We fly long inspection and search flights over land and coast, and battery aircraft come home too soon.
We need a hydrogen-powered drone that takes off and lands vertically and cruises on a fixed wing.

1. **Flight.** Cruise at up to 26 m/s. We want ten hours in the air on one filling, and two minutes of hover at each end of the flight.
2. **Mass.** No more than 25 kg at take-off, with 4.5 kg of payload. The camera counts as payload.
3. **Camera.** Ours weighs 1 kg, is 104 mm across and 160 mm long, and has four M4 threads on a 48 mm circle. It must look ahead and down, in light from 400 to 1,000 nm.
4. **Other payload.** Our boxes bolt down with four M4 screws at 80 x 100 mm. They must be reachable from outside, and held in 3 g manoeuvres.
5. **Size ready to fly,** over turning propellers: span 2.5 m, length 2.1 m, height 0.75 m.
6. **Transport.** It comes apart by hand, without tools, into pieces that fit a floor of 1.8 x 1.5 m.
7. **Landing.** It lands at up to 1 m/s on rough ground. No propeller may reach into 80 mm stubble.
8. **Weather.** It flies and stands in rain.
9. **Safety.** Leaking hydrogen must be kept from any batteries and power electronics, and a battery fire from the hydrogen. Ground crew must be able to make the aircraft dead from outside, by hand.
10. **Volume and cost.** 40 aircraft a year. This is a middle-priced product: cost matters, and we won't pay for costly tooling.

# The design

Positions are in mm: x forward from midway between the lift rotors, y to port, z up from the ground.

**What ten hours and 25 kg ask for**

1. *Energy.* I estimate 1,050 W for level flight at 26 m/s. Ten hours then need 10.5 kWh, or about 0.57 kg of hydrogen at 55% efficiency. At 350 bar that is some 25 litres, in a cylinder of about 8 kg.
2. *Cylinder.* I choose 14 litres, 210 across and 4.6 kg full. The larger one at the same diameter would be 350 longer, and there is no such room between camera and fuel cell. This gives up endurance, knowingly.
3. *Power.* A 1,200 W fuel cell covers cruise. Two 7-cell, 5 Ah packs in series (52 V) cover hover, and the cell's spare 150 W recharges them in flight.

**Hovering without spoiling the cruise**

4. *Four fixed lift rotors and a pusher.* A plain multicopter would draw about 5.2 kW (100 A at 52 V) all the time and land after little more than an hour. Tilting the front rotors fails on pitch: at 26 m/s an 8.5 inch (0.216 m) pitch needs 7,200 rpm just to keep up, and the motors reach 6,800. The price is about 2 kg of lift drives carried idle.
5. *Propellers.* The lift propellers are 25 inch, with about 20 left between front discs and hull. At 30 inch they would cut into it.
6. *Lift motors.* I size them for 27.9 kg, the mass that I now expect. The centre of gravity is ahead of the middle, so each front rotor lifts 82 N and each rear one 55 N. Front peak thrust is 130 N, 1.6 times the need. Torque follows thrust: 4.2 x 82 / 130 = 2.6 N m, against 3.4 rated. The rear needs 1.8 N m against 2.4, so its motors have shorter stators.
7. *Pusher.* Its 2 N m at 4,500 rpm is 940 W. Between standstill and 26 m/s the air meets the blade, at 70% radius, at an angle that changes by 16 degrees. The blades therefore turn 12 degrees each way. A 40 g blade centred 150 out pulls 1.3 kN; on a plain face that would cost about 1.2 N m of friction, more than the servo's rated 0.8 N m per blade. Each grip has a thrust bearing instead.

**A wing that carries the rotors and comes apart**

8. *Swept and tailless.* A tail clear of the rear rotors' inflow would stand behind their discs, and use up nearly all the permitted length. Elevons at the swept tips have a lever of about 430. The full pressure of 26 m/s on one, 414 Pa x 0.0175 m² x 20 mm, is 0.15 N m, against 0.7 rated at its servo. I estimate the neutral point at x 92 and the centre of gravity at 120 to 125; the payload bay is at x 160.
9. *Spars.* Carbon tubes of 30 x 26.2 meet on a bent 26 x 20 aluminium joiner. At 3 g each side lifts 411 N, about 465 out: 191 N m / 1,121 mm³ = 170 MPa, where 6061-T6 yields at about 240.
10. *Booms.* A 30 x 28 carbon tube carries 130 N on a lever of 500: 65 N m / 639 mm³ = 102 MPa. The dowel hole in the tube's top, 16 inside the sleeve, can raise that threefold or more, and I haven't shown that the tube bears it: the dowel must move to the tube's side, and the joint be tested. Each boom lifts on to two 7075 ribs and is held by two fitted 6 mm thumb screws. The rear eyes locate it. The front ones are slots, because the nylon saddle grows more with heat than the ribs do.
11. *Outer panels* slide on a 26 mm spar and are held by one thumb screw. Panel and boom plugs mate as the pieces go together.

**Hydrogen behind one wall, batteries in front of another**

12. The cylinder's neck points aft through a sealed main frame, so every gas joint lies in the aft bay, which the fuel cell's fans flush. Relief and purge go overboard. The pusher's potted controller stays in that bay; I rely on the flushing there, and that isn't enough: the controller must move ahead of the main frame, with its place, cooling and lead seals still to be worked out. The model below doesn't yet show this, the moved boom dowels, the fins' metal sockets, the longer legs or the carbon parts, and can't be released without them.
13. The packs sit beside the camera, ahead of an aluminium plate. Behind it 4 mm of silica felt covers its strap slots and seals its rim. A vent in the dome lets their gas out. The dome is smoked polycarbonate, which passes near infrared.
14. An outside plug breaks the battery's series link and disables the charger. The hydrogen valve shuts without power. Beyond it I estimate 0.3 litres at 1.9 bar absolute, or 0.05 g, which would keep the fuel cell's leads live. Pulling the plug therefore also drops a relay in the cell's controller, ahead of the main frame, and puts a 50 W resistor across the cell: some 3 kJ, spent in about a minute, which warm the controller by about 7 degrees.

**A nose leg that stands ahead of its own support**

15. The nose foot is at x 625, but its root must be under the cylinder at x 425. I take 1,200 N for a 1 m/s landing, an estimate to be tested. The bow frame then holds 1,200 x 275 / 196 = 1,680 N. A milled 7075 keel bears that on a lever of 100: 168 N m / 609 mm³ = 276 MPa, where 7075-T6 yields at about 500. It rises an estimated 2.5 to 3 of the 6 to the cylinder.
16. Each leg is a flat 3 mm spar in two formed shells. I estimate that the nose leg's spar alone would buckle at about 1,070 N, so a rib half way down ties it to the shells.

**Making forty a year**

- *Skins:* formed ABS, 1 mm on the wing, 1.2 above and 1.5 below on the fuselage. Moulded carbon must replace this and the plywood of the frames: it saves about 1.7 kg, but needs hours of lay-up for every aircraft. Each skin parts at its edges, so that it lifts off its tool.
- *Rims, ribs with seats, saddles, winglets, elevons:* sintered PA12, which needs no tools and allows hollows.
- *Frames and decks:* laser-cut birch plywood. Bow frame, firewall and leg spars are laser-cut aluminium.
- *Keel, pods, hub and yoke:* milled. *Sleeves, grips and spindle:* turned.
- *Bought:* motors, controllers, propellers, servos, fuel cell, cylinder, regulator, packs and carbon tubes.

**Leads and hoses**

- Each motor has its own fuse and pair: 6 mm² to the front rotors, 4 mm² to the rear and the pusher. The battery leads are 16 mm².
- Leads pass the main frame through tight holes in rubber discs. The feed hose is 6 mm.

**Assembly and service**

1. Bond frames, decks, keel, spars and ribs into a skeleton, then into the lower skin. Lay the harness.
2. Close with strips, upper skin and inner wing skins. Bolt on the nose leg.
3. Fit distribution board, controllers and fuel cell through the two hatches, and the pusher from behind.
4. Build booms and panels on the bench, fit them, and add the propellers.
5. Slide the cylinder in from the nose, neck first, and lock it with a fork. Test for leaks.
6. Fit the plate with camera and packs, then the dome, and last the arming plug.

**Check against the brief**

| Need | Verdict |
|---|---|
| 26 m/s | To be tested; estimated 1,050 of 1,200 W |
| Ten hours | Missed: 0.33 kg x 33.3 kWh x 0.55 / 1.05 kW is under six. The 25 litre cylinder would add 3.4 kg and make the hull 350 longer. The front discs leave no room for that ahead, so the spinner's tip would move from x -899 to -1,249; from the discs' front edge at x 932 that is 2,181, where 2,100 is allowed. Even with carbon parts and only 3.3 kg of payload the mass is at least 28.4 kg: does the buyer want ten hours above both limits, or under six within them? |
| Two minutes' hover | To be tested; about 100 A at 27.9 kg empties 5 Ah in three minutes |
| 25 kg with 4.5 kg payload | Missed: 22.2 kg without camera, 1.2 harness and 4.5 payload make 27.9. At 25 kg it carries 1.6 kg, camera included |
| Camera | Mounting met: four M4 on 48. Length met if the front is a ball, as modelled: 160 leaves 7 to the dome. Width open: the packs' straps leave 81 over the first 72, where the model assumes a neck of 68. The buyer must give the camera's outline; if it is wider there, the packs must move, and a blunter front needs a longer dome. View through the dome to be tested |
| Payload at 3 g | Threads met. All four screws are reached through the hatch, but the rear two lie 9 behind its clear edge and need a ball-ended key. 132 N puts 34 MPa on the deck's two rails alone; to be tested |
| Span, length, height | Met: about 2,210, 1,864 and 666 |
| Transport | Met: the largest piece is 1,630 x about 1,300; the booms fit with their propellers turned across |
| 1 m/s landing | Missed with this saddle, and to be tested with a stronger one: 1,200 N under one fin puts 1,200 x 383 / 53 = 8.7 kN on its rear bolt. On 44 mm² of PA12 that is 197 MPa, where it yields at about 45. The slot's edges take only a share, so the fin needs a metal socket |
| Stubble | Met on level ground: the pusher's tips pass at 108. Standing 3 degrees nose-up would use about 26 of the 28 in hand, so rough ground isn't covered: longer legs must be worked out, for which the height limit leaves 84 |
| Rain | To be tested; foam seals, belly drains |
| Hydrogen and fire | Missed in one place: the pusher's controller shares the hydrogen's bay. Batteries and the other power electronics are separated; leak and fire tests to come |
| Dead by hand | Met for the motors and their supply: one plug, held by a thumb screw. The fuel cell's own leads stay live until the resistor in its controller has spent the remaining hydrogen, in an estimated minute; the time that it takes has to be tested |
| 40 a year, middle price | Not costed; the carbon skins need hours of lay-up for every aircraft, and moulds up to 1.4 m long, which must be priced first because costly tooling is ruled out |

Mass is the main weakness. Skins and frames must be moulded in carbon, at the cost of that lay-up, but with glass fibre over the satellite receivers and all round the radio, front frame included, as carbon would screen their aerials. This recovers about 1.7 of the 2.9 kg. The rest must come from payload: can the buyer work with 3.3 kg, camera included? That makes 25.0 kg with nothing in hand, so the carbon parts, the fins' sockets and the longer legs must be weighed before 3.3 kg is promised.

design.py (build123d, millimetres) builds the pieces and their assembly, and ends with product, the parts list, where each made piece names the folder of its shop programs. Its other words: bodies: what moves as one, the first standing still; joins: how the copies of a body hold; joints: a tree, each at 0 in the pose drawn; stops: copies that meet at the end of a range; loops: pins that close a linkage; cables: drawn only; order: each copy with the way it comes from, and how far; show: about six seconds of the product at work; along: threaded on before the wire is fixed; in_place: wound, tied or threaded where it sits; yearly: how many are made in a year; spec: the ratings, loads, sizes and flows of such a product; drives: what moves each axis; tools: tool points with their payload; balances: it walks, flies, swims or balances. Part 1 of 5:

FILE: design.py
"""Hydrogen fuel cell aircraft of the 25 kg class: a swept flying wing with four lift rotors and a variable-pitch pusher.

+x is forward and +y is to port. A piece that has a hand is drawn for port (side = 1) and mirrored for starboard.
"""

import functools
import math
from bisect import bisect

from build123d import *


X, Y, Z = Vector(1, 0, 0), Vector(0, 1, 0), Vector(0, 0, 1)
SIDES = (1, -1)

SKIN, LEG_SKIN = 1, 1.2  # the legs' shells also keep their flat spars from twisting
CROWN_EXTRA, BELLY_EXTRA = 0.2, 0.5  # the fuselage's deep-drawn upper and lower skins are this much thicker, outward
LAND = 0.4  # half of the blunt edge inside each leading and trailing edge
BOND = 0.15  # glue line
SPLIT = 0.05  # from the parting to each half's rim
SEAM_GAP = 0.25  # from a seam's middle to the piece on each side
STRIP_T, STRIP_NOSE, STRIP_LAP = 1, 2.5, 12  # a joining strip laps both halves inside each seam, and is thicker in a leading edge

# Fuselage: a body of revolution with a flat belly
AXIS_Z, BELLY_Z = 387, 242
DOME_X, TAIL_X, TAIL_RIM = 573, -816, 4  # the tail's rounded edge is a ring of its own
HULL = [(-900, 42), (TAIL_X - TAIL_RIM, 58), (-600, 104), (-400, 140), (-120, 174), (200, 189), (414, 181), (496, 170), (DOME_X, 151), (610, 137)]  # x, radius
HULL_STATIONS = (-100, 100, 300, 500)  # between these the fuselage is drawn in lengths
DOME = [(0, 151), (27, 143), (52, 133), (77, 120), (102, 102), (127, 76), (147, 43), (157, 0)]  # ahead of the joint, radius
DOME_WALL = 1.2
DOME_VENT_D, DOME_VENT_AT = 25, 35  # in the crown, so far ahead of the joint: the gas of a failing pack goes overboard
BULGE_X, BULGE_R, BULGE_DRAFT = (-307, -50), 88, 18  # the belly runs on aft as a flat under the fuel cell
GRILLE_PITCH, GRILLE_W, GRILLE_X, GRILLE_STEP = 24, 12, (-380, 5), 19  # each row outward is a step shorter at both ends
GRILLE_BRIDGE_X, GRILLE_BRIDGE_STEP, GRILLE_BRIDGE = -206, 40, 6
VENT_W, VENT_DISC, VENT_RUN = 8, 63, 18  # sawn from inside with a disc, so their ends are square
VENTS = [(378, -548, -435), (378, -405, -217), (352, -509, -208), (352, -199, -30), (320, -250, -209), (320, -200, -60)]  # z, from x, to x
DRAIN_X, DRAIN_D = -808, 5
STATIC_PORTS, STATIC_D = [(420, -65), (420, -53)], 2
HATCHES = {"fore": (124, 470, 80), "aft": (-380, -40, 82)}  # from x, to x, half width
HATCH_R, HATCH_WALL, HATCH_LAP, HATCH_LEDGE, HATCH_LIP, HATCH_SCREW_IN = 20, 1, 10, 5, (2, 5), 12
HATCH_SEAL, HATCH_SEAT = 1.5, 1  # foam tape, and the gap that it is squeezed into
HATCH_LEDGE_T, HATCH_PLAY = 1.8, 0.1  # the ledge under the tape, and from it to the tongue that holds the hatch's front down
COWL_X, COWL, COWL_BORE = {"fore": 222, "aft": -82}, (40, 28, 8), 18  # a vent that opens aft, at the top of each bay

# Wing: sizes of the inside of the skin, taken at the boom
WING_Z = 490
LE_X, TE_X, LE_SWEEP, TE_SWEEP = 180, -205, 30, 26.2
THICK, CAMBER, REFLEX = 0.11, 0.13, 0.8  # the mean line turns up at the trailing edge: Cm0 = +0.04
STATIONS = [(1 - math.cos(math.pi * k / 20)) / 2 for k in range(21)]
KNOTS = [*range(20), 19.7]  # of the splines through the stations; the last step is short, so that they run out straight
ROOT_X, ROOT_ANGLE, ROOT_END = (585, -290), (63.5, -33), 460  # the root blend's foot on the fuselage, and the y at which it has become the wing
ROOT_RUN, ROOT_DROP = (-173, 123), (43, 91)  # how far it follows the fuselage: front and rear, above and below
ROOT_CORNER, ROOT_FULL, ROOT_STRAIGHT = ((98, 148), (-154, 143)), (32, 30), (165, 216)
PARTING_X = (-280, -140, 380, DOME_X)  # the parting climbs from the fuselage's axis to the wing, and comes down again
TIP_Y = 968  # the winglet is a piece of its own from here
WINGLET_R, WINGLET_CANT, WINGLET_THICK, WINGLET_WALL = 120, 75, 0.08, 1.2
WINGLET = [(-20, -82, -428), (0, -93, -438), (35, -119, -457), (70, -168, -479), (115, -247, -506), (168, -348, -536), (214, -438, -561)]  # along the bend, leading edge, trailing edge
WINGLET_WEBS = [(45, -300), (125, -425)]  # along the bend to the hole for the strobe's lead, and x
WINGLET_FRAME = Location((-250, TIP_Y, WING_Z), (15, 0, 29))  # in which it fits the printer's box
LIGHT_AT, LIGHT_TURN, LIGHT_SIZE, LIGHT_R = (-120, 1003, 494), 35, 34, 6
STROBE_RUN, STROBE_SIZE = 155, 28

# Spars and ribs
SPAR_APEX, SPAR_Z, SPAR_SWEEP = 339, 497, 29
SEAM_S = 680  # along the spar, from its apex to the panel seam
SPAR_D, SPAR_BORE, SPAR_START = 30, 26.2, 60
PANEL_SPAR_D, PANEL_SPAR_BORE, PANEL_SPAR_IN, PANEL_SPAR_L = 26, 24, 200, 630
JOINER_WALL, JOINER_R, JOINER_LEG = 3, 80, 105
CROSS_X, CROSS_Z, CROSS_D, CROSS_BORE, CROSS_L, CROSS_BLOCK_Y = 20, 495, 20, 17, 1016, 95
PLY, FRAME_PLY = 3, 4
ROOT_RIB_Y, ROOT_BUTT = 240, 0.14  # fuselage and inner wing skins are butted here, each on its rib
ROOT_RIB_X, MID_RIB_Y = (335, -130), 365
PANEL_RIBS = {"inner": (150, 85, -168), "outer": (345, 82, -158)}  # from the seam, then nose and tail from the spar
END_RIB_T, END_RIB_X = 10, (93, -205)
LOCK_X, LOCK_Y, LOCK_TONGUE, LOCK_SEAT = -85, -19, (26, 6), 18  # the panel's tongue and its screw, from the spar at the seam
DOWEL_X, PANEL_PLUG_X, PANEL_PLUG = 62, -42, (24, 10, 10)

# Elevons
ELEVON_Y, ELEVON_L, ELEVON_CHORD, ELEVON_R, ELEVON_WALL, ELEVON_TRAVEL = 743, 426, 40, 6.7, 0.9, 25  # y of the middle of the trailing edge
HINGE_Z, HINGE_D, HINGE_LUG, HINGE_LUG_Y, SHROUD = 487.5, 3, 6, 75, 4.5
SLANT = Rot(0, 0, 36)  # elevon and hinge spar lie so in the printer's box
HORN = 24  # horn and servo arm are as long as each other
SERVO_AHEAD, SERVO_Z = 105, 492.5
BAY_X, BAY_Y, BAY_R, BAY_SCREW_Y = (80, 152), (-58, 20), 6, (-52, 14)  # servo bay, from the middle of the hinge

# Booms and lift drives
BOOM_Y, BOOM_Z, ROTOR_X = 495, 427, 615
BOOM_D, BOOM_BORE, BOOM_START = 30, 28, 45
SLEEVE_D, SLEEVE_WALL, SLEEVE_BORE, SLEEVE_X = 32, 1.5, 30.1, (-130, 115)
SLEEVE_SLOT = (44, 12)
KEY_X, POD_KEY_X, KEY = 99, 95, (3, 6)  # dowels from above clock saddle, sleeves and tubes to each other
SADDLE_D, SADDLE_X, SADDLE_COLLAR = 36, (-92, 104), (38, 8)
PYLON_W, PYLON_X, PLATE_W, PLATE_X, PLATE_T = 26, (-62, 86), 34, (-95, 88), 3
BOOM_RIB_T, BOOM_RIB_Y, BOOM_RIB_X = 3, 8.5, (112, -72)  # two ribs stand this far to each side of the boom
PIN_X, PIN_Z, PIN_D, PIN_SHANK, PIN_BOSS, TONGUE_W = (-41, 56), 460, 6, 24, (12, 18.5), 18  # two fitted thumb screws hold each boom
PIN_FLOAT, PIN_SLOT_W = 0.5, 6.05  # the rear screw locates the boom; the front one floats fore and aft in the ribs, as the nylon saddle grows more than they do
BOOM_PLUG_X, BOOM_PLUG, BOOM_PLUG_Z = -12, (40, 12, 20), 472  # the plug is fast in the wing, and mates as the boom is lifted on
BOOM_PEGS = [(-42, 492), (35, 482)]
RIB_WINDOW_X, RIB_WINDOW = -11, (35, 22, 5)
POD_D, POD_H, POD_WALL, POD_FLOOR, POD_FLAT, POD_LID = 80, 36, 1.2, 2.5, 36, 1.5
POD_SPIGOT_D, POD_SPIGOT_L, POD_SPIGOT_BORE, POD_SLEEVE_END, POD_SEAT = 22, 14, 19, 110, 55
POD_SLEEVE_D, POD_COLLAR = 32.5, (34, 5)
POD_SCREWS, POD_LEAD_X, POD_HOLES = [(29, 0), (-17, 30), (-17, -30)], -27, [(0, 0), (0, 27), (0, -27)]
MOTOR_PCD, PROP_PCD = 36, 20  # four M4 in a motor's base, four M3 in a propeller's hub
LIFT_MOTOR, PUSH_MOTOR = (87, 23), (63, 60)  # diameter, height
FRONT_MOTOR = (87, 27)  # the front pair lifts three fifths of the weight, and has a longer stator
MOTOR_PILOT = (26, 1.4)
ESC, ESC_X, ESC_HOLES = (52, 34, 15), -8, 36
PROP_HUB_D, PROP_HUB_H, PROP_WASHER_T = 29, 12, 2
# The lift propellers are 25 inch and the pusher 22 inch, which leaves 20 at the tips: at 30 inch they would strike the nose and each other
LIFT_BLADE = [(8, 21, 9, 0, 0), (45, 21, 8, 16, 0), (80, 42, 7, 22, 1), (120, 63, 6, 19, 1), (162, 64, 5, 14, 2), (222, 54, 4, 10, 3), (280, 39, 3, 8, 5), (317, 20, 1.5, 6, 7)]  # radius, chord, thickness, angle, rise
ROTORS = {"front port": (1, 1, 130, -1), "rear port": (-1, 1, 115, 1), "front starboard": (1, -1, 50, 1), "rear starboard": (-1, -1, 64, -1)}  # end, side, angle of the blades, sense about +z

# Legs: z, leading edge, trailing edge and thickness, at the root and at the foot
FIN = ((384, 82, -106, 22), (20, -336, -419, 11))
NOSE_LEG = ((229, 496, 380, 17), (20, 631, 577, 10))
LEG_SPARS = {FIN: (24, -66, -367, -402, 406), NOSE_LEG: (455, 396, 620, 594, 242.5)}  # front and rear at the root and in the foot, top of the tang
LEG_BOLTS = {FIN: [(-2, 397), (-55, 397)], NOSE_LEG: [(446, 235.5), (404, 235.5)]}
LEG_SPAR_T, LEG_SPAR_END, LEG_PLUG, PAD_T, LEG_BOLT_SEATS, LEG_BOSS = 3, 12, 10, 2, (-7.5, 4.5), (12, 25)
LEG_RIB_Z, LEG_RIB_T = {FIN: 211, NOSE_LEG: 125}, 5  # half way down, between two of the spar's holes
NOSE_POST_X, NOSE_POST, NOSE_COLLAR = 425, (64, 9), 2.4  # the keel's fork for the tang, and the wall of the collar round it
KEEL_TOP, KEEL_FLANGE, KEEL_SCREWS = 255, (6, 42), (16, 249)  # 6 under the cylinder; y and z of the screws at each end
KEEL_NECK, KEEL_WAIST = 10, [(396, 14), (446, 26), (462, 26)]  # its width at the flanges, then x and width: it follows the bending moment

# Pusher: z runs forward from the blades' axis and x along a blade
PUSHER_X, PUSHER_ANGLE = -880, -24.5
PUSH_BLADE = [(72, 15, 12, 34, 0), (95, 38, 8, 38, 4), (127, 56, 6, 33, 7), (162, 55, 5, 27, 6), (208, 46, 4, 21, 5), (250, 33, 3, 18, 4), (279, 17, 1.5, 16, 3)]  # its mass lies just ahead of the spindle
SPINNER, SPINNER_WALL = [(57, 57), (50, 30), (40, 8), (29, -8), (16, -16), (0, -19)], 1.5  # radius, z
SPINNER_PEGS, SPINNER_PEG_D = (72, 42), 5  # in the backplate, beside the slots: they keep the two halves from flaring
HUB_W, HUB_T, HUB_HEAD, HUB_LEG, HUB_FOOT = 22, 20, 12, 3.5, (44, 4)
HUB_SCREWS = (34, 14)
HUB_LEAD_IN_D = 8.6  # the mouth through which the spindle is pressed in
YOKE_Z, YOKE_T, PITCH_STROKE, PITCH_ARM, PITCH_ARM_T, LINK_T = 20, 8, 4, 18, 3, 2
BACKPLATE_T = 2
SPINDLE_D, SPINDLE_JOURNAL, SPINDLE_COLLAR, GRIP_FLOAT = 8, 7.98, 10, 0.15  # the seat in the hub, and the journals on which the 688 bearings slide
GRIP_D, GRIP_BORE, GRIP_X, GRIP_RIB, GRIP_SEAT_D, GRIP_PIN_X, SHANK_X = 20, 16, (12, 70), (17, 29), 18.9, 59, 47
GRIP_FLANGE, ARM_EYE_D, ARM_BORE, ARM_DOWEL, ARM_DOWEL_R = (27, 3), 23, 19.05, (2, 6), 11.5
PITCH_ROD_D, PITCH_ROD_Z, PITCH_SERVO_X, PITCH_CRANK = 4, (15, 23, 131), -740, 8  # the rod's tip, shoulder and front end
PITCH_ROD_END, PITCH_ROD_FLATS = 12, (3, 109, 116)  # the length turned down for the clevis; across, from and to
FIREWALL_D, FIREWALL_T, FIREWALL_PCD, BRACKET_SCREWS = 110, 3, 100, [(-38, 14), (-38, -14)]

# Frames, decks and what they carry
FRAMES = {"bow": 546, "front": 346, "main": 3, "rear": -422}  # x of each aft face
FRAME_T = {"bow": 2, "front": FRAME_PLY, "main": PLY, "rear": PLY}  # the bow frame takes the nose leg, and is aluminium
FRAME_TOPS, DECK_Z, DECK_W, DECK_WAIST, DECK_RAIL = {"bow": 498, "front": 518}, 476, 236, 166, 18
CABLE_WAY = (60, 524, 26)  # y, z and diameter of the main frame's two holes
HARNESS_SEAL, SEAL_PCD, SEAL_GRIP = (38, 2), 13, 0.3  # a rubber disc closes each, with a tight hole for every lead
SEAL_LEADS = {1: (5.5, 5.5, 4, 4.5, 4.5), -1: (2.5, 3, 3, 3, 4)}
SHELF = (66, 124)
TANK_D, TANK_Z, TANK_X, TANK_DOME, TANK_NECK = 210, 366, (89, 479), 75, (50, 25)  # 14 litres; the neck points aft, and is tapped M18 x 1.5
FORK_X, FORK, FORK_GAP, FORK_LOCK = -4, (58, 3), 42, 40  # its middle, width and thickness, across the neck's grooves, and the height of its screw
NECK_RING, NECK_GROOVE = 3, (54.8, 4)  # a 50 x 3 O-ring, squeezed by a fifth
CRADLE_D, CRADLE_BORE, CRADLE_L = 217, 214, 22
CELL, CELL_X, CELL_Z, CELL_FEET = (196, 150, 125), -178, 271, (212, 120)  # 1200 W fuel cell
CELL_INLET, CELL_PURGE = (50, 95), (-25, 45)  # y and height of the hoses' ports, in front and behind
CELL_CONTROL, CELL_CONTROL_X, CELL_EARS, CELL_EAR_T = (85, 116, 45), 501, (451, 35), 2
PLENUM_W, PLENUM_WALL, PLENUM_TOP, DAMPER = 163, 1, 256, 15
WEEP_X, WEEP, LIMBER_R = -60, (8, 3), 5  # rain and condensate run under the rear frame, through a notch in each side of the plenum and out at the grille
PLENUM_FRAME = Location((CELL_X, 0, PLENUM_TOP), (0, 30, 0))  # in which it fits the printer's box
PACK, PACK_Y, PACK_DROP, STRAP_Z = (48, 140, 70), 66, 15, 35  # the packs stand on the payload plate, each side of the camera
PACK_TERMINALS, PACK_STOP = (13, 60), (30, 7)  # two M5 in each pack's top end: from its middle, and from the plate
FUSE, LUG, FUSE_TURN, LUG_TURN, LUG_EYE = (32, 20, 14), (24, 13, 14), 16, 30, 3  # a fuse on each pack's outer terminal and a lug on its inner one, turned toward the plug
PACK_PLUG, PACK_PLUG_X, PACK_PLUG_R, PACK_PLUG_ANGLE = (38, 16, 16), 550.5, 114, 49  # they mate as the plate goes on; the angle is from the crown
PACK_FLANGE, PACK_PLUG_SCREWS, PACK_CONTACTS = (54, 4), 46, 20
BOARD, BOARD_X, BOARD_HOLES, BOARD_WINDOW, STANDOFF = (100, 140, 2), 402, (88, 128), (64, 110), 10
BOARD_STUDS = {"battery": ((40, 0), (13, 0)), **{f"{hand} {end}": ((14, side * y), (14, side * 46)) for hand, side in zip(("port", "starboard"), SIDES) for end, y in (("front", 61), ("rear", 31))}}  # plus, minus
STUD_PINS, STUD_PIN_PITCH, STUD_PIN_HOLE = {name: 6 if name == "battery" else 4 for name in BOARD_STUDS}, 2.54, 1.5  # press-fit terminals: pins a side
BOARD_PLUGS = {"pusher": (12, 17), "fuel cell": (12, -17)}
BOARD_HEADERS = {"port panel": (-22, 65), "starboard panel": (-22, -65), "autopilot": (-45, -22), "valve": (-45, 22)}
CURRENT_SENSOR, CURRENT_SENSOR_AT, CURRENT_SENSOR_TURN, CURRENT_EYE = (12, 28, 34), (450, 86), 50, (13, 22)  # the eye's diameter and height
ARMING_X, ARMING = 514, (44, 18, 20)
PILOT_AT, RADIO_AT, RECEIVER_Y, AIR_DATA_AT = (416, -96), (385, 96), 32, (420, -59)
PITOT_AT, PITOT_D, PITOT_Z = (551, 45), 5, (520, 562)
LEAK_SENSOR, LEAK_SENSOR_AT = (30, 24, 14), (-30, 548)  # one each side of the main frame, under the crown
RELIEF_X, RELIEF_D = -13, 14
PUSH_ESC_Z, ESC_PLATE, ESC_STUDS = -75, (76, 64, POD_LID), 66
ESC_FINS, ESC_FIN, ESC_FIN_PITCH = 6, (1.5, 22), 9  # on that plate: thickness and height; the controller's screws stand between them
RING_L, RING_BORE, RING_WEB, BAYONET_TURN, DOME_LOCK_X = 22, 138, 3, 14, 565
PAYLOAD_X, PAYLOAD_R, PAYLOAD_T, PAYLOAD_TAB, PAYLOAD_BOSS, CAMERA_PCD = 560, 135, 2, 13, 11, 48
PAYLOAD_SCREWS = [(X * 122).rotate(Axis.Z, angle) for angle in (90, 205, 335)]
BLANKET_T, BLANKET_SEAT, RING_FLANGE = 4, 3.3, (128, 1.5)  # the fire blanket is squeezed on to the nose ring's flange: its bore radius and thickness
BAY_AT, BAY_NUTS = 160, (80, 100)  # the payload bay lies under the fore hatch, near the centre of gravity: four M4
DECK_WINDOWS = [(70, 64), (BAY_AT, 56), (262, 90)]  # x and length

# Standard servo: case, ears, pitch of the ear holes, and the arm's plane above the ears
SERVO_CASE, SERVO_MID, SERVO_DOWN, SERVO_EARS, SERVO_HOLES, SERVO_ARM_Z = (40.4, 20, 36.7), -10.1, 26.7, (54.5, 2.5), (49.5, 10), 15.5
SERVO_ROOM = 0.3  # on each side of the case, in a sintered seat
CAP_HEAD = {3: (5.5, 3, 2.5), 4: (7, 4, 3), 5: (8.5, 5, 4)}  # ISO 4762: diameter, height, key
BUTTON_HEAD = {3: (5.7, 1.65, 2), 4: (7.6, 2.2, 2.5)}  # ISO 7380
INSERT_L = {4: 6, 5: 7}

# Spring pin ISO 8752, through each blade's shank
SPRING_PIN_D = 5  # nominal diameter: that of the drilled hole
SPRING_PIN_L = 20  # length
SPRING_PIN_WALL = 1  # wall thickness
SPRING_PIN_CHAMFER = 1  # length of the tapered ends
SPRING_PIN_SLOT = 0.6  # slot width, fitted

SPAR = Plane((SPAR_APEX, 0, SPAR_Z), x_dir=X.rotate(Axis.Z, SPAR_SWEEP), z_dir=Z)  # y runs out along the port spar
SEAM = SPAR.shift_origin(SPAR.origin + SPAR.y_dir * SEAM_S)
SLANT_STRIP = Plane((LE_X, BOOM_Y, WING_Z), x_dir=X.rotate(Axis.Z, -12), z_dir=Z)  # the leading edge's strips lie so in the printer's box
PUSHER = Plane((PUSHER_X, 0, AXIS_Z), x_dir=Y.rotate(Axis.X, PUSHER_ANGLE), z_dir=X)
BACKPLATE_Z = YOKE_Z + YOKE_T / 2 + PITCH_STROKE
FIREWALL_X = PUSHER_X + BACKPLATE_Z + BACKPLATE_T + PUSH_MOTOR[1]
FLOOR_Z = BELLY_Z + SKIN + BOND
DECK_TOP = DECK_Z + PLY
THRUST_X = GRIP_RIB[1] + 5.5
SPINDLE_L = 2 * (THRUST_X + 5 + GRIP_FLOAT)


# ---------------------------------------------------------------- Lines and surfaces

def tan(degrees):
    return math.tan(math.radians(degrees))


def mix(a, b, t):
    return a + (b - a) * t


def ease(x, a, b):
    t = min(max((x - a) / (b - a), 0), 1)
    return t * t * (3 - 2 * t)


def brick(x, y, z):
    """A block between two limits on each axis."""
    return Solid.make_box(*(abs(b - a) for a, b in (x, y, z)), Plane((min(x), min(y), min(z))))


def rod(start, end, d):
    way = Vector(end) - Vector(start)
    return Solid.make_cylinder(d / 2, way.length, Plane(start, z_dir=way))


def cutter(sketch, amount):
    """A prism with NURBS faces, for openings in the curved skins."""
    with BuildPart() as prism:
        extrude(sketch, amount=amount)
    return prism.part.transform_geometry(Matrix())


def across(x, z=AXIS_Z):
    """A frame's plane: its x is to port, its y is up and its z is forward."""
    return Plane((x, 0, z), x_dir=Y, z_dir=X)


def within(at, shape):
    return at.location.inverse() * shape


def handed(part, side=1):
    with BuildPart() as piece:
        add(part if side > 0 else part.mirror(Plane.XZ))
    return piece.part


def evenly(table, count):
    """Rows at even steps of the first column, on curves that don't overshoot the table."""
    rates = [[(v - u) / (b[0] - a[0]) for u, v in zip(a, b)] for a, b in zip(table, table[1:])]
    slopes = [rates[0], *([2 * p * q / (p + q) if p * q > 0 else 0 for p, q in zip(a, b)] for a, b in zip(rates, rates[1:])), rates[-1]]
    for i in range(count):
        s = mix(table[0][0], table[-1][0], i / (count - 1))
        k = min(bisect([row[0] for row in table], s), len(table) - 1) - 1
        step = table[k + 1][0] - table[k][0]
        t = (s - table[k][0]) / step
        yield [mix(a, b, ease(t, 0, 1)) + step * t * (1 - t) * ((1 - t) * p - t * q) for a, b, p, q in zip(table[k], table[k + 1], slopes[k], slopes[k + 1])]


def profile(u, side, thick=THICK, camber=CAMBER):
    """Height of the upper (1) or lower (-1) surface at the fraction u of the chord: NACA four-digit thickness on a reflexed mean line."""
    return side * 5 * thick * (0.2969 * u ** 0.5 - 0.126 * u - 0.3516 * u ** 2 + 0.2843 * u ** 3 - 0.1036 * u ** 4) + camber * u * (1 - u) * (1 - u - REFLEX * u ** 2)


def foil(rows, wall):
    """A loft through rows (up, upper points, lower points), each from the leading to the trailing edge, grown outward by wall."""
    sections = []
    for k, (up, *halves) in enumerate(rows):
        before, after, curves = rows[max(k - 1, 0)][1:], rows[min(k + 1, len(rows) - 1)][1:], []
        for side, points, inner, outer in zip(SIDES, halves, before, after):
            grown = []
            for i, point in enumerate(points):
                span = outer[i] - inner[i]
                if 0 < i < len(points) - 1:
                    normal = span.cross(points[i + 1] - points[i - 1]).normalized() * side
                else:
                    normal = span.cross(up).normalized() * (-1 if i else 1) + up * side * (span.length / span.cross(up).length) ** 2
                grown.append(point + normal * wall + up * (side * LAND))
            curves.append(Edge.make_spline(grown, parameters=KNOTS[:len(grown)]))
        sections.append(curves)
    wires = [Wire([a, Edge.make_line(a @ 1, b @ 1), b, Edge.make_line(b @ 0, a @ 0)]) for a, b in sections]
    caps = [Face.make_surface_from_curves(*sections[k]) for k in (0, -1)]
    return Solid(Shell([*Shell.make_loft(wires).faces(), *caps])).fix()


def wing_edges(y):
    return LE_X - (y - BOOM_Y) * tan(LE_SWEEP), TE_X - (y - BOOM_Y) * tan(TE_SWEEP)


def wing_point(u, side, y):
    front, rear = wing_edges(y)
    return Vector(mix(front, rear, u), y, WING_Z + (front - rear) * profile(u, side))


def wing_row(y):
    return Z, *([wing_point(u, side, y) for u in STATIONS] for side in SIDES)


@functools.cache
def wing(depth):
    """The straight wing, so deep under the outside."""
    return foil([wing_row(y) for y in (430, 700, 1000)], SKIN - depth)


def heights(body, point):
    """Where the upright through a point enters and leaves a body."""
    hits = [hit.Z for hit, normal in body.find_intersection_points(Axis(point, Z))]
    return min(hits), max(hits)


@functools.cache
def hull_line(depth):
    line = Edge.make_spline([Vector(p) for p in HULL], parameters=[x for x, radius in HULL])
    return [line @ (k / 300) + (line % (k / 300)).cross(Z) * depth for k in range(301)]


def hull_radius(x, depth=SKIN):
    points = hull_line(depth)
    k = bisect([p.X for p in points], x)
    a, b = points[k - 1], points[k]
    return mix(a.Y, b.Y, (x - a.X) / (b.X - a.X))


@functools.cache
def hull(depth, *stations):
    """The fuselage's body of revolution, in lengths between the stations."""
    points = hull_line(depth)[::10]
    ends = (points[0].X - 1, *stations, points[-1].X + 1)
    with BuildSketch() as profile:
        with BuildLine():
            Spline(*points)
            Polyline(points[-1], (points[-1].X, 0), (points[0].X, 0), points[0])
        make_face()
    with BuildPart() as body:
        for rear, front in zip(ends, ends[1:]):
            with BuildSketch(Plane((0, 0, AXIS_Z), x_dir=X, z_dir=Y)):
                add(profile.sketch)
                with Locations((rear, 0)):
                    Rectangle(front - rear, 2 * AXIS_Z, align=(Align.MIN, Align.CENTER), mode=Mode.INTERSECT)
            revolve(axis=Axis((0, 0, AXIS_Z), X))
    return body.part


def parting_z(x, y=0):
    return WING_Z if abs(y) > ROOT_RIB_Y and x < 0 else mix(AXIS_Z, WING_Z, ease(x, *PARTING_X[:2]) - ease(x, *PARTING_X[2:]))


def root_line(u, half):
    """One line of the root blend, at the fraction u of the chord: it leaves the fuselage at a tangent and runs into the wing."""
    side, full = SIDES[half], 2 * math.sqrt(u * (1 - u))
    x, angle = mix(*ROOT_X, u), ROOT_ANGLE[half] * full
    out, around = Y.rotate(Axis.X, angle), Z.rotate(Axis.X, angle)
    foot = Vector(x, 0, AXIS_Z) + out * (hull_radius(x) - 1.5)
    run, drop = mix(*ROOT_RUN, u), -side * ROOT_DROP[half] * full
    rise = run * (hull_radius(x + 5) - hull_radius(x - 5)) / 10 + 0.1 * math.hypot(run, drop)
    ahead, y = (mix(a, b, u) for a, b in zip(*ROOT_CORNER))
    corner = wing_point(u, side, y + ROOT_FULL[half] * full ** 2) + X * ahead
    straight = [wing_point(u, side, mix(mix(*ROOT_STRAIGHT, u), ROOT_END, t)) for t in (0, 0.5, 1)]
    return Edge.make_bezier(foot, foot + X * run + around * drop + out * rise, corner, *straight).geom_adaptor()


@functools.cache
def wing_root(depth):
    """The inner wing with its blend. Both its edges lie on the parting, so that each skin lifts off its tool."""
    lines, rows = [[root_line(u, half) for u in STATIONS] for half in (0, 1)], []
    for k in range(21):
        halves = [[Vector(line.Value(k / 20)) for line in half] for half in lines]
        front, rear = (parting_z(p.X, p.Y) - p.Z for p in (halves[0][0], halves[0][-1]))
        rows.append((Z, *([p + Z * (front * (1 - u) ** fade + rear * u ** 3) for p, u in zip(half, STATIONS)] for half, fade in zip(halves, (5, 3)))))
    return foil(rows + [wing_row(ROOT_END + y) for y in (35, 75, 120, 170, 225)], SKIN - depth)


@functools.cache
def centre_body(depth):
    with BuildPart() as bulge:
        with BuildSketch(Plane.XY.offset(BELLY_Z - 1 + depth)):
            with Locations((sum(BULGE_X) / 2, 0)):
                SlotCenterToCenter(BULGE_X[1] - BULGE_X[0], 2 * (BULGE_R - depth * tan(45 - BULGE_DRAFT / 2)))
        extrude(amount=50, taper=-BULGE_DRAFT)
        fillet(bulge.edges().group_by(Axis.Z)[0], 7 - depth)
    with BuildPart() as body:
        add(hull(depth, *HULL_STATIONS))
        add(bulge.part)
        split(bisect_by=Plane.XY.offset(BELLY_Z + depth))
        add(wing_root(depth))
        add(wing_root(depth).mirror(Plane.XZ))
    return body.part


def beyond_parting(half, reach=950):
    """All that isn't the upper (1) or lower (-1) fuselage skin's side of the parting."""
    low, high, far = AXIS_Z + half * SPLIT, WING_Z + half * SPLIT, WING_Z - half * reach / 2
    with BuildPart() as room:
        with BuildSketch(Plane.XZ):
            with BuildLine():
                for a, b, start, end in ((*PARTING_X[:2], low, high), (*PARTING_X[2:], high, low)):
                    Bezier((a, start), (mix(a, b, 1 / 3), start), (mix(a, b, 2 / 3), end), (b, end))
                Line((PARTING_X[1], high), (PARTING_X[2], high))
                Polyline((PARTING_X[3], low), (reach, low), (reach, far), (-reach, far), (-reach, low), (PARTING_X[0], low))
            make_face()
        extrude(amount=reach, both=True)
    return room.part


def fuselage_half(half):
    with BuildPart() as skin:
        add(centre_body(-CROWN_EXTRA if half > 0 else -BELLY_EXTRA))
        add(brick((TAIL_X, DOME_X), (SPLIT - ROOT_RIB_Y, ROOT_RIB_Y - SPLIT), (0, 700)), mode=Mode.INTERSECT)
        add(beyond_parting(half), mode=Mode.SUBTRACT)
        add(centre_body(SKIN), mode=Mode.SUBTRACT)
    return skin.part


def inner_wing_opening(half):
    """Above, the seat of the panel's screw; below, the way for the boom ribs' tongues and the plug."""
    lock = SEAM.from_local_coords((LOCK_X, LOCK_Y))
    with BuildSketch() as opening:
        if half > 0:
            with Locations((lock.X, lock.Y)):
                Circle(7.5)
        else:
            with Locations((sum(PIN_X) / 2, BOOM_Y)):
                RectangleRounded(PIN_X[1] - PIN_X[0] + TONGUE_W + 8, PYLON_W - 2, 4)
    return opening.sketch


def make_inner_wing_skin(half, side):
    with BuildPart() as skin:
        add(wing_root(0))
        add(brick((-600, 600), (ROOT_RIB_Y + ROOT_BUTT, 900), (WING_Z + half * SPLIT, WING_Z + half * 50)), mode=Mode.INTERSECT)
        split(bisect_by=Plane(SEAM.origin - SEAM.y_dir * SEAM_GAP, z_dir=-SEAM.y_dir))
        add(wing_root(SKIN), mode=Mode.SUBTRACT)
        extrude(inner_wing_opening(half), amount=700, mode=Mode.SUBTRACT)
    return handed(skin.part, side)


def grille_slots():
    """y, from x and to x of each slot: seven rows, parted by one straight bridge and one that is a vee."""
    for row in range(-3, 4):
        bridges = sorted({GRILLE_BRIDGE_X, GRILLE_BRIDGE_X + abs(row) * GRILLE_BRIDGE_STEP})
        ends = [GRILLE_X[0] + abs(row) * GRILLE_STEP, *(x + way * GRILLE_BRIDGE / 2 for x in bridges for way in (-1, 1)), GRILLE_X[1] - abs(row) * GRILLE_STEP]
        yield from ((row * GRILLE_PITCH, a, b) for a, b in zip(ends[::2], ends[1::2]))


def vent_arc(z, rear, front):
    """Three places on the way of the disc's middle, inside the port flank."""
    inside, places = math.sqrt(VENT_DISC ** 2 / 4 - VENT_RUN ** 2), []
    for x in (rear + VENT_RUN, (rear + front) / 2, front - VENT_RUN):
        hit, normal = max(centre_body(-BELLY_EXTRA).find_intersection_points(Axis((x, 0, z), Y)), key=lambda found: found[0].Y)
        places.append(Vector(hit.X, hit.Y) - Vector(normal.X, normal.Y).normalized() * inside)
    return places


@functools.cache
def flank_vents():
    with BuildPart() as vents:
        for z, rear, front in VENTS:
            with BuildSketch(Plane.XY.offset(z)):
                SlotArc(Edge.make_three_point_arc(*vent_arc(z, rear, front)), VENT_DISC)
            extrude(amount=VENT_W / 2, both=True)
        mirror(about=Plane.XZ)
    return vents.part


def make_lower_skin():
    with BuildPart() as skin:
        add(fuselage_half(-1))
        add(flank_vents(), mode=Mode.SUBTRACT)
        with BuildSketch():
            for y, a, b in grille_slots():
                with Locations(((a + b) / 2, y)):
                    SlotOverall(b - a, GRILLE_W)
            add(nose_post(0.5))
            with Locations((DRAIN_X, 0)):
                Circle(DRAIN_D / 2)
            with Locations(*STATIC_PORTS):
                Circle(STATIC_D / 2)
        extrude(amount=AXIS_Z, mode=Mode.SUBTRACT)
    return skin.part


def hatch_plan(which, grow):
    rear, front, half = HATCHES[which]
    with BuildSketch(Plane.XY.offset(AXIS_Z)) as plan:
        with Locations(((rear + front) / 2, 0)):
            RectangleRounded(front - rear + 2 * grow, 2 * (half + grow), HATCH_R + grow)
    return plan.sketch


def upper_openings():
    """Two hatches, the arming socket, the relief port, the pitot's mast, and the seat of the dome's screw."""
    with BuildSketch() as openings:
        for rear, front, half in HATCHES.values():
            with Locations(((rear + front) / 2, 0)):
                RectangleRounded(front - rear, 2 * half, HATCH_R)
        with Locations((ARMING_X, 0)):
            RectangleRounded(ARMING[0] + 1, ARMING[1] + 1, 3.5)
        with Locations((DOME_LOCK_X, 0)):
            Circle(5.5)
        with Locations((RELIEF_X, 0)):
            Circle(RELIEF_D / 2 + 0.5)
        with Locations(PITOT_AT):
            Circle(PITOT_D / 2 + 1)
    return openings.sketch


def make_upper_skin():
    with BuildPart() as skin:
        add(fuselage_half(1))
        add(cutter(upper_openings(), 700), mode=Mode.SUBTRACT)
    return skin.part


def hull_layer(plan, outer, inner):
    """What lies between two depths of the fuselage's top, over a plan."""
    with BuildPart() as layer:
        extrude(plan, amount=250)
        add(hull(outer), mode=Mode.INTERSECT)
        add(hull(inner), mode=Mode.SUBTRACT)
    return layer.part


def hatch_seat(which):
    """Where the hatch's thumb screw bears, at its aft end."""
    x = HATCHES[which][0] + HATCH_SCREW_IN
    return Vector(x, 0, AXIS_Z + round(hull_radius(x, 0)) + 2)


def make_hatch(which):
    seat, front, under = hatch_seat(which), HATCHES[which][1], HATCH_WALL + HATCH_SEAT + HATCH_LEDGE_T + HATCH_PLAY
    (length, width, height), vent = COWL, Vector(COWL_X[which], 0, AXIS_Z + hull_radius(COWL_X[which], 0))
    with BuildSketch(Plane.XY.offset(AXIS_Z)) as tongue:
        with Locations((front - HATCH_LEDGE - 4, 0)):
            Rectangle(16, 24)
    with BuildSketch(Plane.XY.offset(AXIS_Z)) as stem:
        with Locations((front - HATCH_LEDGE - 9, 0)):
            Rectangle(4, 22)
    with BuildPart() as cowl:
        with BuildSketch(Plane(vent, x_dir=X, z_dir=-Y)):
            Polygon((-length / 2, -5), (length, -5), (length / 4, height), (-length / 2, height), align=None)
        extrude(amount=width / 2, both=True)
        with BuildSketch(Plane(vent, x_dir=X, z_dir=-Y)):
            Polygon((-length / 2, -5), (length - 3, -5), (length / 4 - 0.5, height - 1), (-length / 2, height - 1), align=None)
        extrude(amount=width / 2 - 1, both=True, mode=Mode.SUBTRACT)
        add(rod(vent - Z * 5, vent + Z * 2.5, COWL_BORE + 2))  # keeps the rain out
        add(hull(HATCH_WALL / 2), mode=Mode.SUBTRACT)
    with BuildPart() as hatch:
        add(hull_layer(hatch_plan(which, -0.6), 0, HATCH_WALL))
        add(hull_layer(tongue.sketch, under, under + 2))  # hooks under the rim
        with BuildSketch(Plane((front - 1, 0, AXIS_Z + hull_radius(front - 1, under)), x_dir=X, z_dir=-Y)):  # its lead-in
            Polygon((-3, 1), (1, -1.4), (1, 1), align=None)
        extrude(amount=13, both=True, mode=Mode.SUBTRACT)
        add(hull_layer(stem.sketch, HATCH_WALL / 2, under + 1))
        add(cowl.part)
        add(rod(vent - Z * 5, vent + Z * 2.5, COWL_BORE), mode=Mode.SUBTRACT)
        add(rod(seat, seat - Z * 6, 14))
        add(rod(seat, seat - Z * 6, 4.5), mode=Mode.SUBTRACT)
    return hatch.part


def make_hatch_seal(which):
    with BuildPart() as seal:
        add(hull_layer(hatch_plan(which, -1), HATCH_WALL + HATCH_SEAT - HATCH_SEAL, HATCH_WALL + HATCH_SEAT))
        extrude(hatch_plan(which, -4), amount=250, mode=Mode.SUBTRACT)
    return seal.part


def make_hatch_rim(which):
    seat, ledge = hatch_seat(which), HATCH_WALL + HATCH_SEAT
    with BuildPart() as rim:
        add(hull_layer(hatch_plan(which, HATCH_LAP), SKIN + BOND, ledge + HATCH_LEDGE_T + HATCH_LIP[1]))
        add(hull_layer(hatch_plan(which, HATCH_LAP - HATCH_LIP[0]), ledge + HATCH_LEDGE_T, 3 * HATCH_LIP[1]), mode=Mode.SUBTRACT)
        add(hull_layer(hatch_plan(which, 0), -1, ledge), mode=Mode.SUBTRACT)
        extrude(hatch_plan(which, -HATCH_LEDGE), amount=250, mode=Mode.SUBTRACT)
        add(brick((seat.X - HATCH_SCREW_IN - 4, seat.X + 7), (-7, 7), (seat.Z - 14, seat.Z - 6)))  # lug for the insert
        add(rod(seat, seat - Z * 6, 15), mode=Mode.SUBTRACT)
        add(rod(seat, seat - Z * 14, 5), mode=Mode.SUBTRACT)
    return rim.part


def seam_strip(body, core, bound):
    """The layer between a body and its core, within the bound."""
    with BuildPart() as strip:
        add(body)
        add(bound, mode=Mode.INTERSECT)
        add(core, mode=Mode.SUBTRACT)
    return strip.part


def parting_band(rear, front, inner):
    """One lap to each side of the fuselage's parting, to port."""
    line = [Vector(x, parting_z(x)) for x in (mix(rear, front, k / 12) for k in range(13))]
    with BuildPart() as band:
        with BuildSketch(Plane.XZ.offset(-inner)):
            with BuildLine():
                for way in SIDES:
                    Spline(*(point + Y * (way * STRIP_LAP) for point in line))
                for end in (line[0], line[-1]):
                    Line(end - Y * STRIP_LAP, end + Y * STRIP_LAP)
            make_face()
        extrude(amount=inner + PLY + BOND - ROOT_RIB_Y)
    return band.part


def make_hull_strip(which, side):
    rear, front = {"tail": (FIREWALL_X + 2 * FIREWALL_T + 4, FRAMES["rear"] - BOND), "waist": (FRAMES["rear"] + FRAME_T["rear"] + BOND, ROOT_X[1]), "nose": (FRAMES["front"] + FRAME_PLY + BOND, FRAMES["bow"] - 30)}[which]
    with BuildPart() as strip:
        if which == "nose":
            add(seam_strip(wing_root(SKIN + BOND), Pos(-STRIP_NOSE, -STRIP_NOSE) * wing_root(SKIN + BOND), parting_band(rear, front, 150)))
        else:
            add(seam_strip(hull(SKIN + BOND), hull(SKIN + BOND + STRIP_T), parting_band(rear, front, 0)))
            add(flank_vents(), mode=Mode.SUBTRACT)
    return handed(strip.part, side)


def make_tail_rim():
    """Along z from the skins' end; its spigot holds them round, and the firewall passes through it."""
    bore, inside = FIREWALL_D / 2 + 0.4, [hull_radius(TAIL_X + z, SKIN + BOND) for z in (0, TAIL_RIM)]
    outside = [hull_radius(TAIL_X - z, 0) for z in (SEAM_GAP, TAIL_RIM)]
    with BuildPart() as rim:
        with BuildSketch(Plane.XZ) as section:
            Polygon((bore, -TAIL_RIM), (outside[1], -TAIL_RIM), (outside[0], -SEAM_GAP), (inside[0], -SEAM_GAP), (inside[1], TAIL_RIM), (inside[1] - 1.2, TAIL_RIM), (bore, -1), align=None)
            fillet(section.vertices().group_by(Axis.Y)[0].sort_by(Axis.X)[-1], 2.5)
        revolve(axis=Axis.Z)
    return rim.part


# ---------------------------------------------------------------- Dome, on a bayonet

@functools.cache
def dome_body(depth):
    """Along z from the joint, with y up. It begins 12 behind the joint."""
    line = Edge.make_spline([Vector(r, z) for z, r in DOME], [Vector(-0.33, 1), Vector(-1, 0)])
    points = [line @ (k / 16) - (line % (k / 16)).cross(Z) * depth for k in range(17)]
    skirt = points[0] - (line % 0) * 12
    with BuildPart() as body:
        with BuildSketch(Plane.XZ):
            with BuildLine():
                Spline(skirt, *points, tangents=(line % 0, line % 1))
                Polyline(points[-1], (0, skirt.Y), skirt)
            make_face()
        revolve(axis=Axis.Z)
        split(bisect_by=Plane((0, BELLY_Z - AXIS_Z + depth, 0), z_dir=Y.rotate(Axis.X, -3)))  # the belly's flat runs out on it, with draft
    return body.part


def dome_vent():
    """On the dome's crown, and square to it."""
    hit, normal = max(dome_body(0).find_intersection_points(Axis((0, 0, DOME_VENT_AT), Y)), key=lambda found: found[0].Y)
    return Plane(hit, x_dir=X, z_dir=(0, normal.Y, normal.Z))


def make_dome():
    """Smoked, and black from outside because it is dark within: the camera sees through it by day and in the near infrared."""
    with BuildPart() as dome:
        add(dome_body(0))
        split(bisect_by=Plane.XY.offset(2 * SEAM_GAP))
        add(dome_body(DOME_WALL), mode=Mode.SUBTRACT)
        add(dome_vent().location * rod((0, 0, -5), (0, 0, 5), DOME_VENT_D), mode=Mode.SUBTRACT)
    return dome.part


def sector(inner, outer, z, middle, angle):
    """A piece of a ring about z."""
    with BuildPart() as piece:
        with BuildSketch(Plane.XZ.rotated((0, 0, middle - angle / 2))):
            with Locations(((inner + outer) / 2, sum(z) / 2)):
                Rectangle(outer - inner, z[1] - z[0])
        revolve(axis=Axis.Z, revolution_arc=angle)
    return piece.part


def make_dome_ring():
    lock = DOME_LOCK_X - DOME_X
    with BuildPart() as ring:
        add(dome_body(DOME_WALL + BOND))
        add(brick((-200, 200), (-200, 200), (0.2, 11)), mode=Mode.INTERSECT)
        add(dome_body(DOME_WALL + 2) & brick((-200, 200), (-RING_BORE - 1, 200), (2.4, 20)), mode=Mode.SUBTRACT)
        add(rod((0, 0, lock - 4.5), (0, 0, 2), 2 * RING_BORE - 0.6))
        for angle in (90, 210, 330):
            add(sector(RING_BORE - 1, RING_BORE + 4, (lock - 4.5, -RING_WEB - 0.2), angle, 10))
        Cylinder(RING_BORE - 2.3, 60, mode=Mode.SUBTRACT)
        add(rod((0, RING_BORE - 5, lock), (0, RING_BORE + 5, lock), 4.4), mode=Mode.SUBTRACT)
    return ring.part


def dome_seat():
    return Vector(DOME_LOCK_X, 0, AXIS_Z + round(hull_radius(DOME_LOCK_X, 0)) + 2)


def make_nose_ring():
    at, tab = across(DOME_X), PAYLOAD_X - DOME_X
    seat = at.to_local_coords(dome_seat())
    with BuildPart() as room:
        add(within(at, hull(SKIN + BOND)))
        add(brick((-200, 200), (FLOOR_Z - AXIS_Z, 200), (-RING_L, 0)), mode=Mode.INTERSECT)
    with BuildPart() as hollow:
        add(within(at, hull(SKIN + 2)))
        add(brick((-200, 200), (FLOOR_Z - AXIS_Z + 1.8, 200), (-RING_L - 1, -RING_WEB)), mode=Mode.INTERSECT)
        with BuildSketch(Plane.XY.offset(tab - BLANKET_SEAT)):  # flange for the fire blanket
            Circle(200)
            Circle(RING_FLANGE[0], mode=Mode.SUBTRACT)
        extrude(amount=-RING_FLANGE[1], mode=Mode.SUBTRACT)
        with BuildSketch(Plane.XY.offset(tab - BLANKET_SEAT)):  # tabs for the payload plate
            for screw in PAYLOAD_SCREWS:
                with Locations(Location(screw, math.degrees(math.atan2(screw.Y, screw.X)))):
                    Rectangle(50, PAYLOAD_TAB, align=(Align.MIN, Align.CENTER))
                    Circle(PAYLOAD_TAB / 2)
        extrude(amount=-RING_L, mode=Mode.SUBTRACT)
    with BuildPart() as ring:
        add(room.part)
        add(hollow.part, mode=Mode.SUBTRACT)
        Cylinder(RING_BORE, 20, mode=Mode.SUBTRACT)
        for angle in (90, 210, 330):
            add(sector(RING_BORE - 1, RING_BORE + 4.5, (-RING_WEB, 0), angle + BAYONET_TURN, 12), mode=Mode.SUBTRACT)
        add([rod(screw + Z * tab, screw + Z * (tab - BLANKET_SEAT), PAYLOAD_BOSS) for screw in PAYLOAD_SCREWS])
        add([rod(screw + Z * tab, screw - Z * RING_L, 5) for screw in PAYLOAD_SCREWS], mode=Mode.SUBTRACT)
        add(rod(seat, (0, RING_BORE + 4.5, seat.Z), 10.5))
        add(rod(seat, (0, RING_BORE + 4.5, seat.Z), 5), mode=Mode.SUBTRACT)
        foot = at.to_local_coords(Vector(*PITOT_AT, PITOT_Z[0]))  # seat of the pitot's mast
        add(rod(foot - Y * 1.5, foot + Y * 20, PITOT_D + 3.6) & within(at, hull(SKIN + 0.9)))
        add(rod(foot, foot + Y * 30, PITOT_D + 0.2), mode=Mode.SUBTRACT)
        add(rod(foot, foot - Y * 2, 4.2), mode=Mode.SUBTRACT)
    return ring.part


def pack_plugs():
    """In a frame's plane, to port and to starboard; x runs along each plug."""
    return [Rot(0, 0, -side * PACK_PLUG_ANGLE) * Pos(0, PACK_PLUG_R) for side in SIDES]


def pack_plug_seats():
    with BuildSketch() as seats:
        with Locations(*pack_plugs()):
            RectangleRounded(PACK_PLUG[0] + 0.4, PACK_PLUG[1] + 0.4, 2)
            with GridLocations(PACK_PLUG_SCREWS, 0, 2, 1):
                Circle(1.7)
    return seats.sketch

def make_payload_plate():
    """Carries the camera and the packs. With its blanket it is the closed fire wall between them and the cylinder."""
    with BuildPart() as plate:
        with BuildSketch():
            Circle(PAYLOAD_R)
            with Locations(*PAYLOAD_SCREWS):
                Circle(2.25, mode=Mode.SUBTRACT)
            with PolarLocations(CAMERA_PCD / 2, 4, 45):
                Circle(2.25, mode=Mode.SUBTRACT)
            add(pack_plug_seats(), mode=Mode.SUBTRACT)
            with Locations((0, -PACK_DROP)), GridLocations(2 * PACK_Y, 2 * STRAP_Z, 2, 2), GridLocations(PACK[0] + 2, 0, 2, 1):
                SlotOverall(25, 3, rotation=90, mode=Mode.SUBTRACT)
        extrude(amount=PAYLOAD_T)
    return plate.part


def make_fire_blanket():
    """Silica felt on the payload plate's aft face: it insulates the cylinder, covers the straps' slots and seals the rim."""
    with BuildPart() as blanket:
        with BuildSketch():
            Circle(PAYLOAD_R)
            with Locations(*PAYLOAD_SCREWS):
                Circle(PAYLOAD_BOSS / 2 + 0.1, mode=Mode.SUBTRACT)
            with PolarLocations(CAMERA_PCD / 2, 4, 45):
                Circle(4, mode=Mode.SUBTRACT)
            with Locations(*pack_plugs()):
                RectangleRounded(PACK_FLANGE[0], PACK_PLUG[1], 2, mode=Mode.SUBTRACT)
        extrude(amount=-BLANKET_T)
    return blanket.part


def make_neck_mount():
    """On the main frame's aft face, round the cylinder's neck: a spine from plenum to deck, with a slot for the fork and a groove for the neck's seal."""
    (width, thick), middle = FORK, FORK_X - FRAMES["main"]
    half, low, high = width / 2 + 2.7, PLENUM_TOP + 1 - TANK_Z, DECK_TOP - TANK_Z
    bore, groove, deep = TANK_NECK[0] / 2 + 0.2, NECK_GROOVE[0] / 2, NECK_GROOVE[1]
    with BuildPart() as mount:
        with BuildSketch(Plane.YZ):
            Polygon((low, 0), (low, -5), (-half, -20), (half, -20), (high, -9), (high, 0), align=None)
        extrude(amount=half, both=True)
        for y, z in (((low, -half), -1.2), ((half, high), -1.2), ((-half, half), middle - thick / 2 - 3.5)):
            add(brick((-width / 2 - 0.2, width / 2 + 0.2), y, (z, -20)), mode=Mode.SUBTRACT)
        add(rod((0, FORK_LOCK, middle + thick / 2), (0, FORK_LOCK, FRAME_T["main"]), 10))  # its end is a peg in the frame
        add(rod((0, FORK_LOCK, middle), (0, FORK_LOCK, FRAME_T["main"] - 1), 5), mode=Mode.SUBTRACT)
        add(brick((-width / 2 - 0.2, width / 2 + 0.2), (-22.5, half), (middle - thick / 2 - 0.2, middle + thick / 2)), mode=Mode.SUBTRACT)
        add(turned((0, 0), (groove, 0), (groove, -deep), (bore + 0.3, -deep), (bore, -deep - 0.3), (bore, -20), (0, -20)), mode=Mode.SUBTRACT)
    return mount.part


def make_neck_fork():
    """Drops into the two grooves of the neck, and holds the cylinder both ways and against turning."""
    width, thick = FORK
    half = FORK_GAP / 2 + 0.15
    with BuildPart() as fork:
        with BuildSketch():
            with Locations((0, 24)):
                RectangleRounded(width, 92, 3)
            Polygon((-half - 2, -22), (half + 2, -22), (half, -18), (half, 26), (-half, 26), (-half, -18), align=None, mode=Mode.SUBTRACT)
            with Locations((0, FORK_LOCK)):
                Circle(2.25, mode=Mode.SUBTRACT)
            with Locations((0, FORK_LOCK + 17)):
                SlotOverall(width - 12, 16, mode=Mode.SUBTRACT)  # for a finger
        extrude(amount=thick / 2, both=True)
    return fork.part


def make_neck_seal():
    with BuildPart() as ring:
        Torus((TANK_NECK[0] + NECK_RING) / 2, NECK_RING / 2)
    return ring.part


def seal_hole(k):
    """Inboard and up, from the middle of a cable way to its lead k."""
    return (Y * (SEAL_PCD / 2)).rotate(Axis.Z, 216 - 72 * k)


def make_harness_seal(side):
    with BuildPart() as seal:
        with BuildSketch():
            Circle(HARNESS_SEAL[0] / 2)
            for k, d in enumerate(SEAL_LEADS[side]):
                with Locations((-side * seal_hole(k).X, seal_hole(k).Y)):
                    Circle((d - SEAL_GRIP) / 2, mode=Mode.SUBTRACT)
        extrude(amount=-HARNESS_SEAL[1])
    return seal.part


# ---------------------------------------------------------------- Frames and decks

def frame_windows(which):
    """Centres and diameters of a frame's lightening and cable holes. The main frame parts the hydrogen's bay from the electrics, and has only cable ways."""
    return {"bow": [(133, 10, 30), (126, 43, 22)],
            "front": [(146, 0, 52), (125, 62, 46), (128, -62, 44), (75, 113, 22)],
            "main": [(CABLE_WAY[0], CABLE_WAY[1] - AXIS_Z, CABLE_WAY[2])],
            "rear": [(52, 20, 94), (88, -50, 50), (20, 112, 22)]}[which]


def root_section(x):
    """The inside of the port wing root, in a frame's plane."""
    return Sketch(within(across(x), wing_root(SKIN + BOND) & Face.make_rect(2000, 2000, across(x))).faces())


def make_frame(which):
    x, thick = FRAMES[which], FRAME_T[which]
    radius, top = min(hull_radius(x + t, SKIN + BOND) for t in (0, thick)), FRAME_TOPS.get(which, 600)
    with BuildPart() as frame:
        with BuildSketch():
            Circle(radius)
            if which == "main":
                add([root_section(x), root_section(x).mirror(Plane.YZ)])
            with Locations((0, (FLOOR_Z + top) / 2 - AXIS_Z)):
                Rectangle(2 * (ROOT_RIB_Y - PLY - BOND), top - FLOOR_Z, mode=Mode.INTERSECT)
            for y, z, d in frame_windows(which):
                with Locations((y, z), (-y, z)):
                    Circle(d / 2, mode=Mode.SUBTRACT)
            if which == "rear":
                with Locations((0, -radius)):  # drains the tail
                    Circle(LIMBER_R, mode=Mode.SUBTRACT)
                with Locations((0, PUSH_ESC_Z)):
                    RectangleRounded(ESC[0] + 2, ESC[1] + 2, 4, mode=Mode.SUBTRACT)
                    with GridLocations(ESC_STUDS, 0, 2, 1):
                        Circle(1.6, mode=Mode.SUBTRACT)
            else:
                with Locations((0, TANK_Z - AXIS_Z)):
                    Circle({"main": TANK_NECK[0] + 1, "front": CRADLE_D + 0.2, "bow": CRADLE_BORE}[which] / 2, mode=Mode.SUBTRACT)
            if which == "bow":
                add(pack_plug_seats(), mode=Mode.SUBTRACT)
            if which in ("front", "bow"):  # for the keel's screws
                with Locations(*((side * KEEL_SCREWS[0], KEEL_SCREWS[1] - AXIS_Z) for side in SIDES)):
                    Circle(2.1, mode=Mode.SUBTRACT)
            if which in ("front", "main"):  # for the pegs of the spar blocks
                y, z = (30, SPAR_Z) if which == "front" else (CROSS_BLOCK_Y, CROSS_Z)
                with Locations((y, z - AXIS_Z), (-y, z - AXIS_Z)):
                    Circle(6.1, mode=Mode.SUBTRACT)
            if which == "main":
                with Locations((0, TANK_Z + FORK_LOCK - AXIS_Z)):
                    Circle(5.1, mode=Mode.SUBTRACT)
            if which in ("bow", "rear"):  # for the tongue of the cell's controller, or of the aft deck
                with Locations((0, (DECK_TOP + CELL_EAR_T / 2 if which == "bow" else DECK_Z + PLY / 2) - AXIS_Z)):
                    Rectangle(40.4, PLY + 0.2, mode=Mode.SUBTRACT)
        extrude(amount=thick)
    return frame.part


def make_deck(rear, front):
    """Between two frames, over the cylinder: the floor of the payload bay, or of the power electronics."""
    start, end = FRAMES[rear] + FRAME_T[rear], FRAMES[front]
    wide, waist = (30, DECK_WAIST) if rear == "main" else (115, CELL_CONTROL[1] + 6)
    with BuildPart() as deck:
        with BuildSketch():
            with Locations((start, 0)):
                Rectangle(end - start, waist, align=(Align.MIN, Align.CENTER))
                Rectangle(wide, DECK_W, align=(Align.MIN, Align.CENTER))
            if rear == "main":
                with Locations((BAY_AT, 0)):
                    with GridLocations(*BAY_NUTS, 2, 2):
                        Circle(2.5, mode=Mode.SUBTRACT)
                for x, length in DECK_WINDOWS:
                    with Locations((x, 0)):
                        RectangleRounded(length, BAY_NUTS[1] + 20, 12, mode=Mode.SUBTRACT)
            else:
                with Locations((BOARD_X, 0)):
                    RectangleRounded(*BOARD_WINDOW, 12, mode=Mode.SUBTRACT)
                    with GridLocations(*BOARD_HOLES, 2, 2):
                        Circle(1.7, mode=Mode.SUBTRACT)
                with Locations(CELL_EARS, (CELL_EARS[0], -CELL_EARS[1])):
                    Circle(2.5, mode=Mode.SUBTRACT)
        extrude(amount=PLY)
    return deck.part
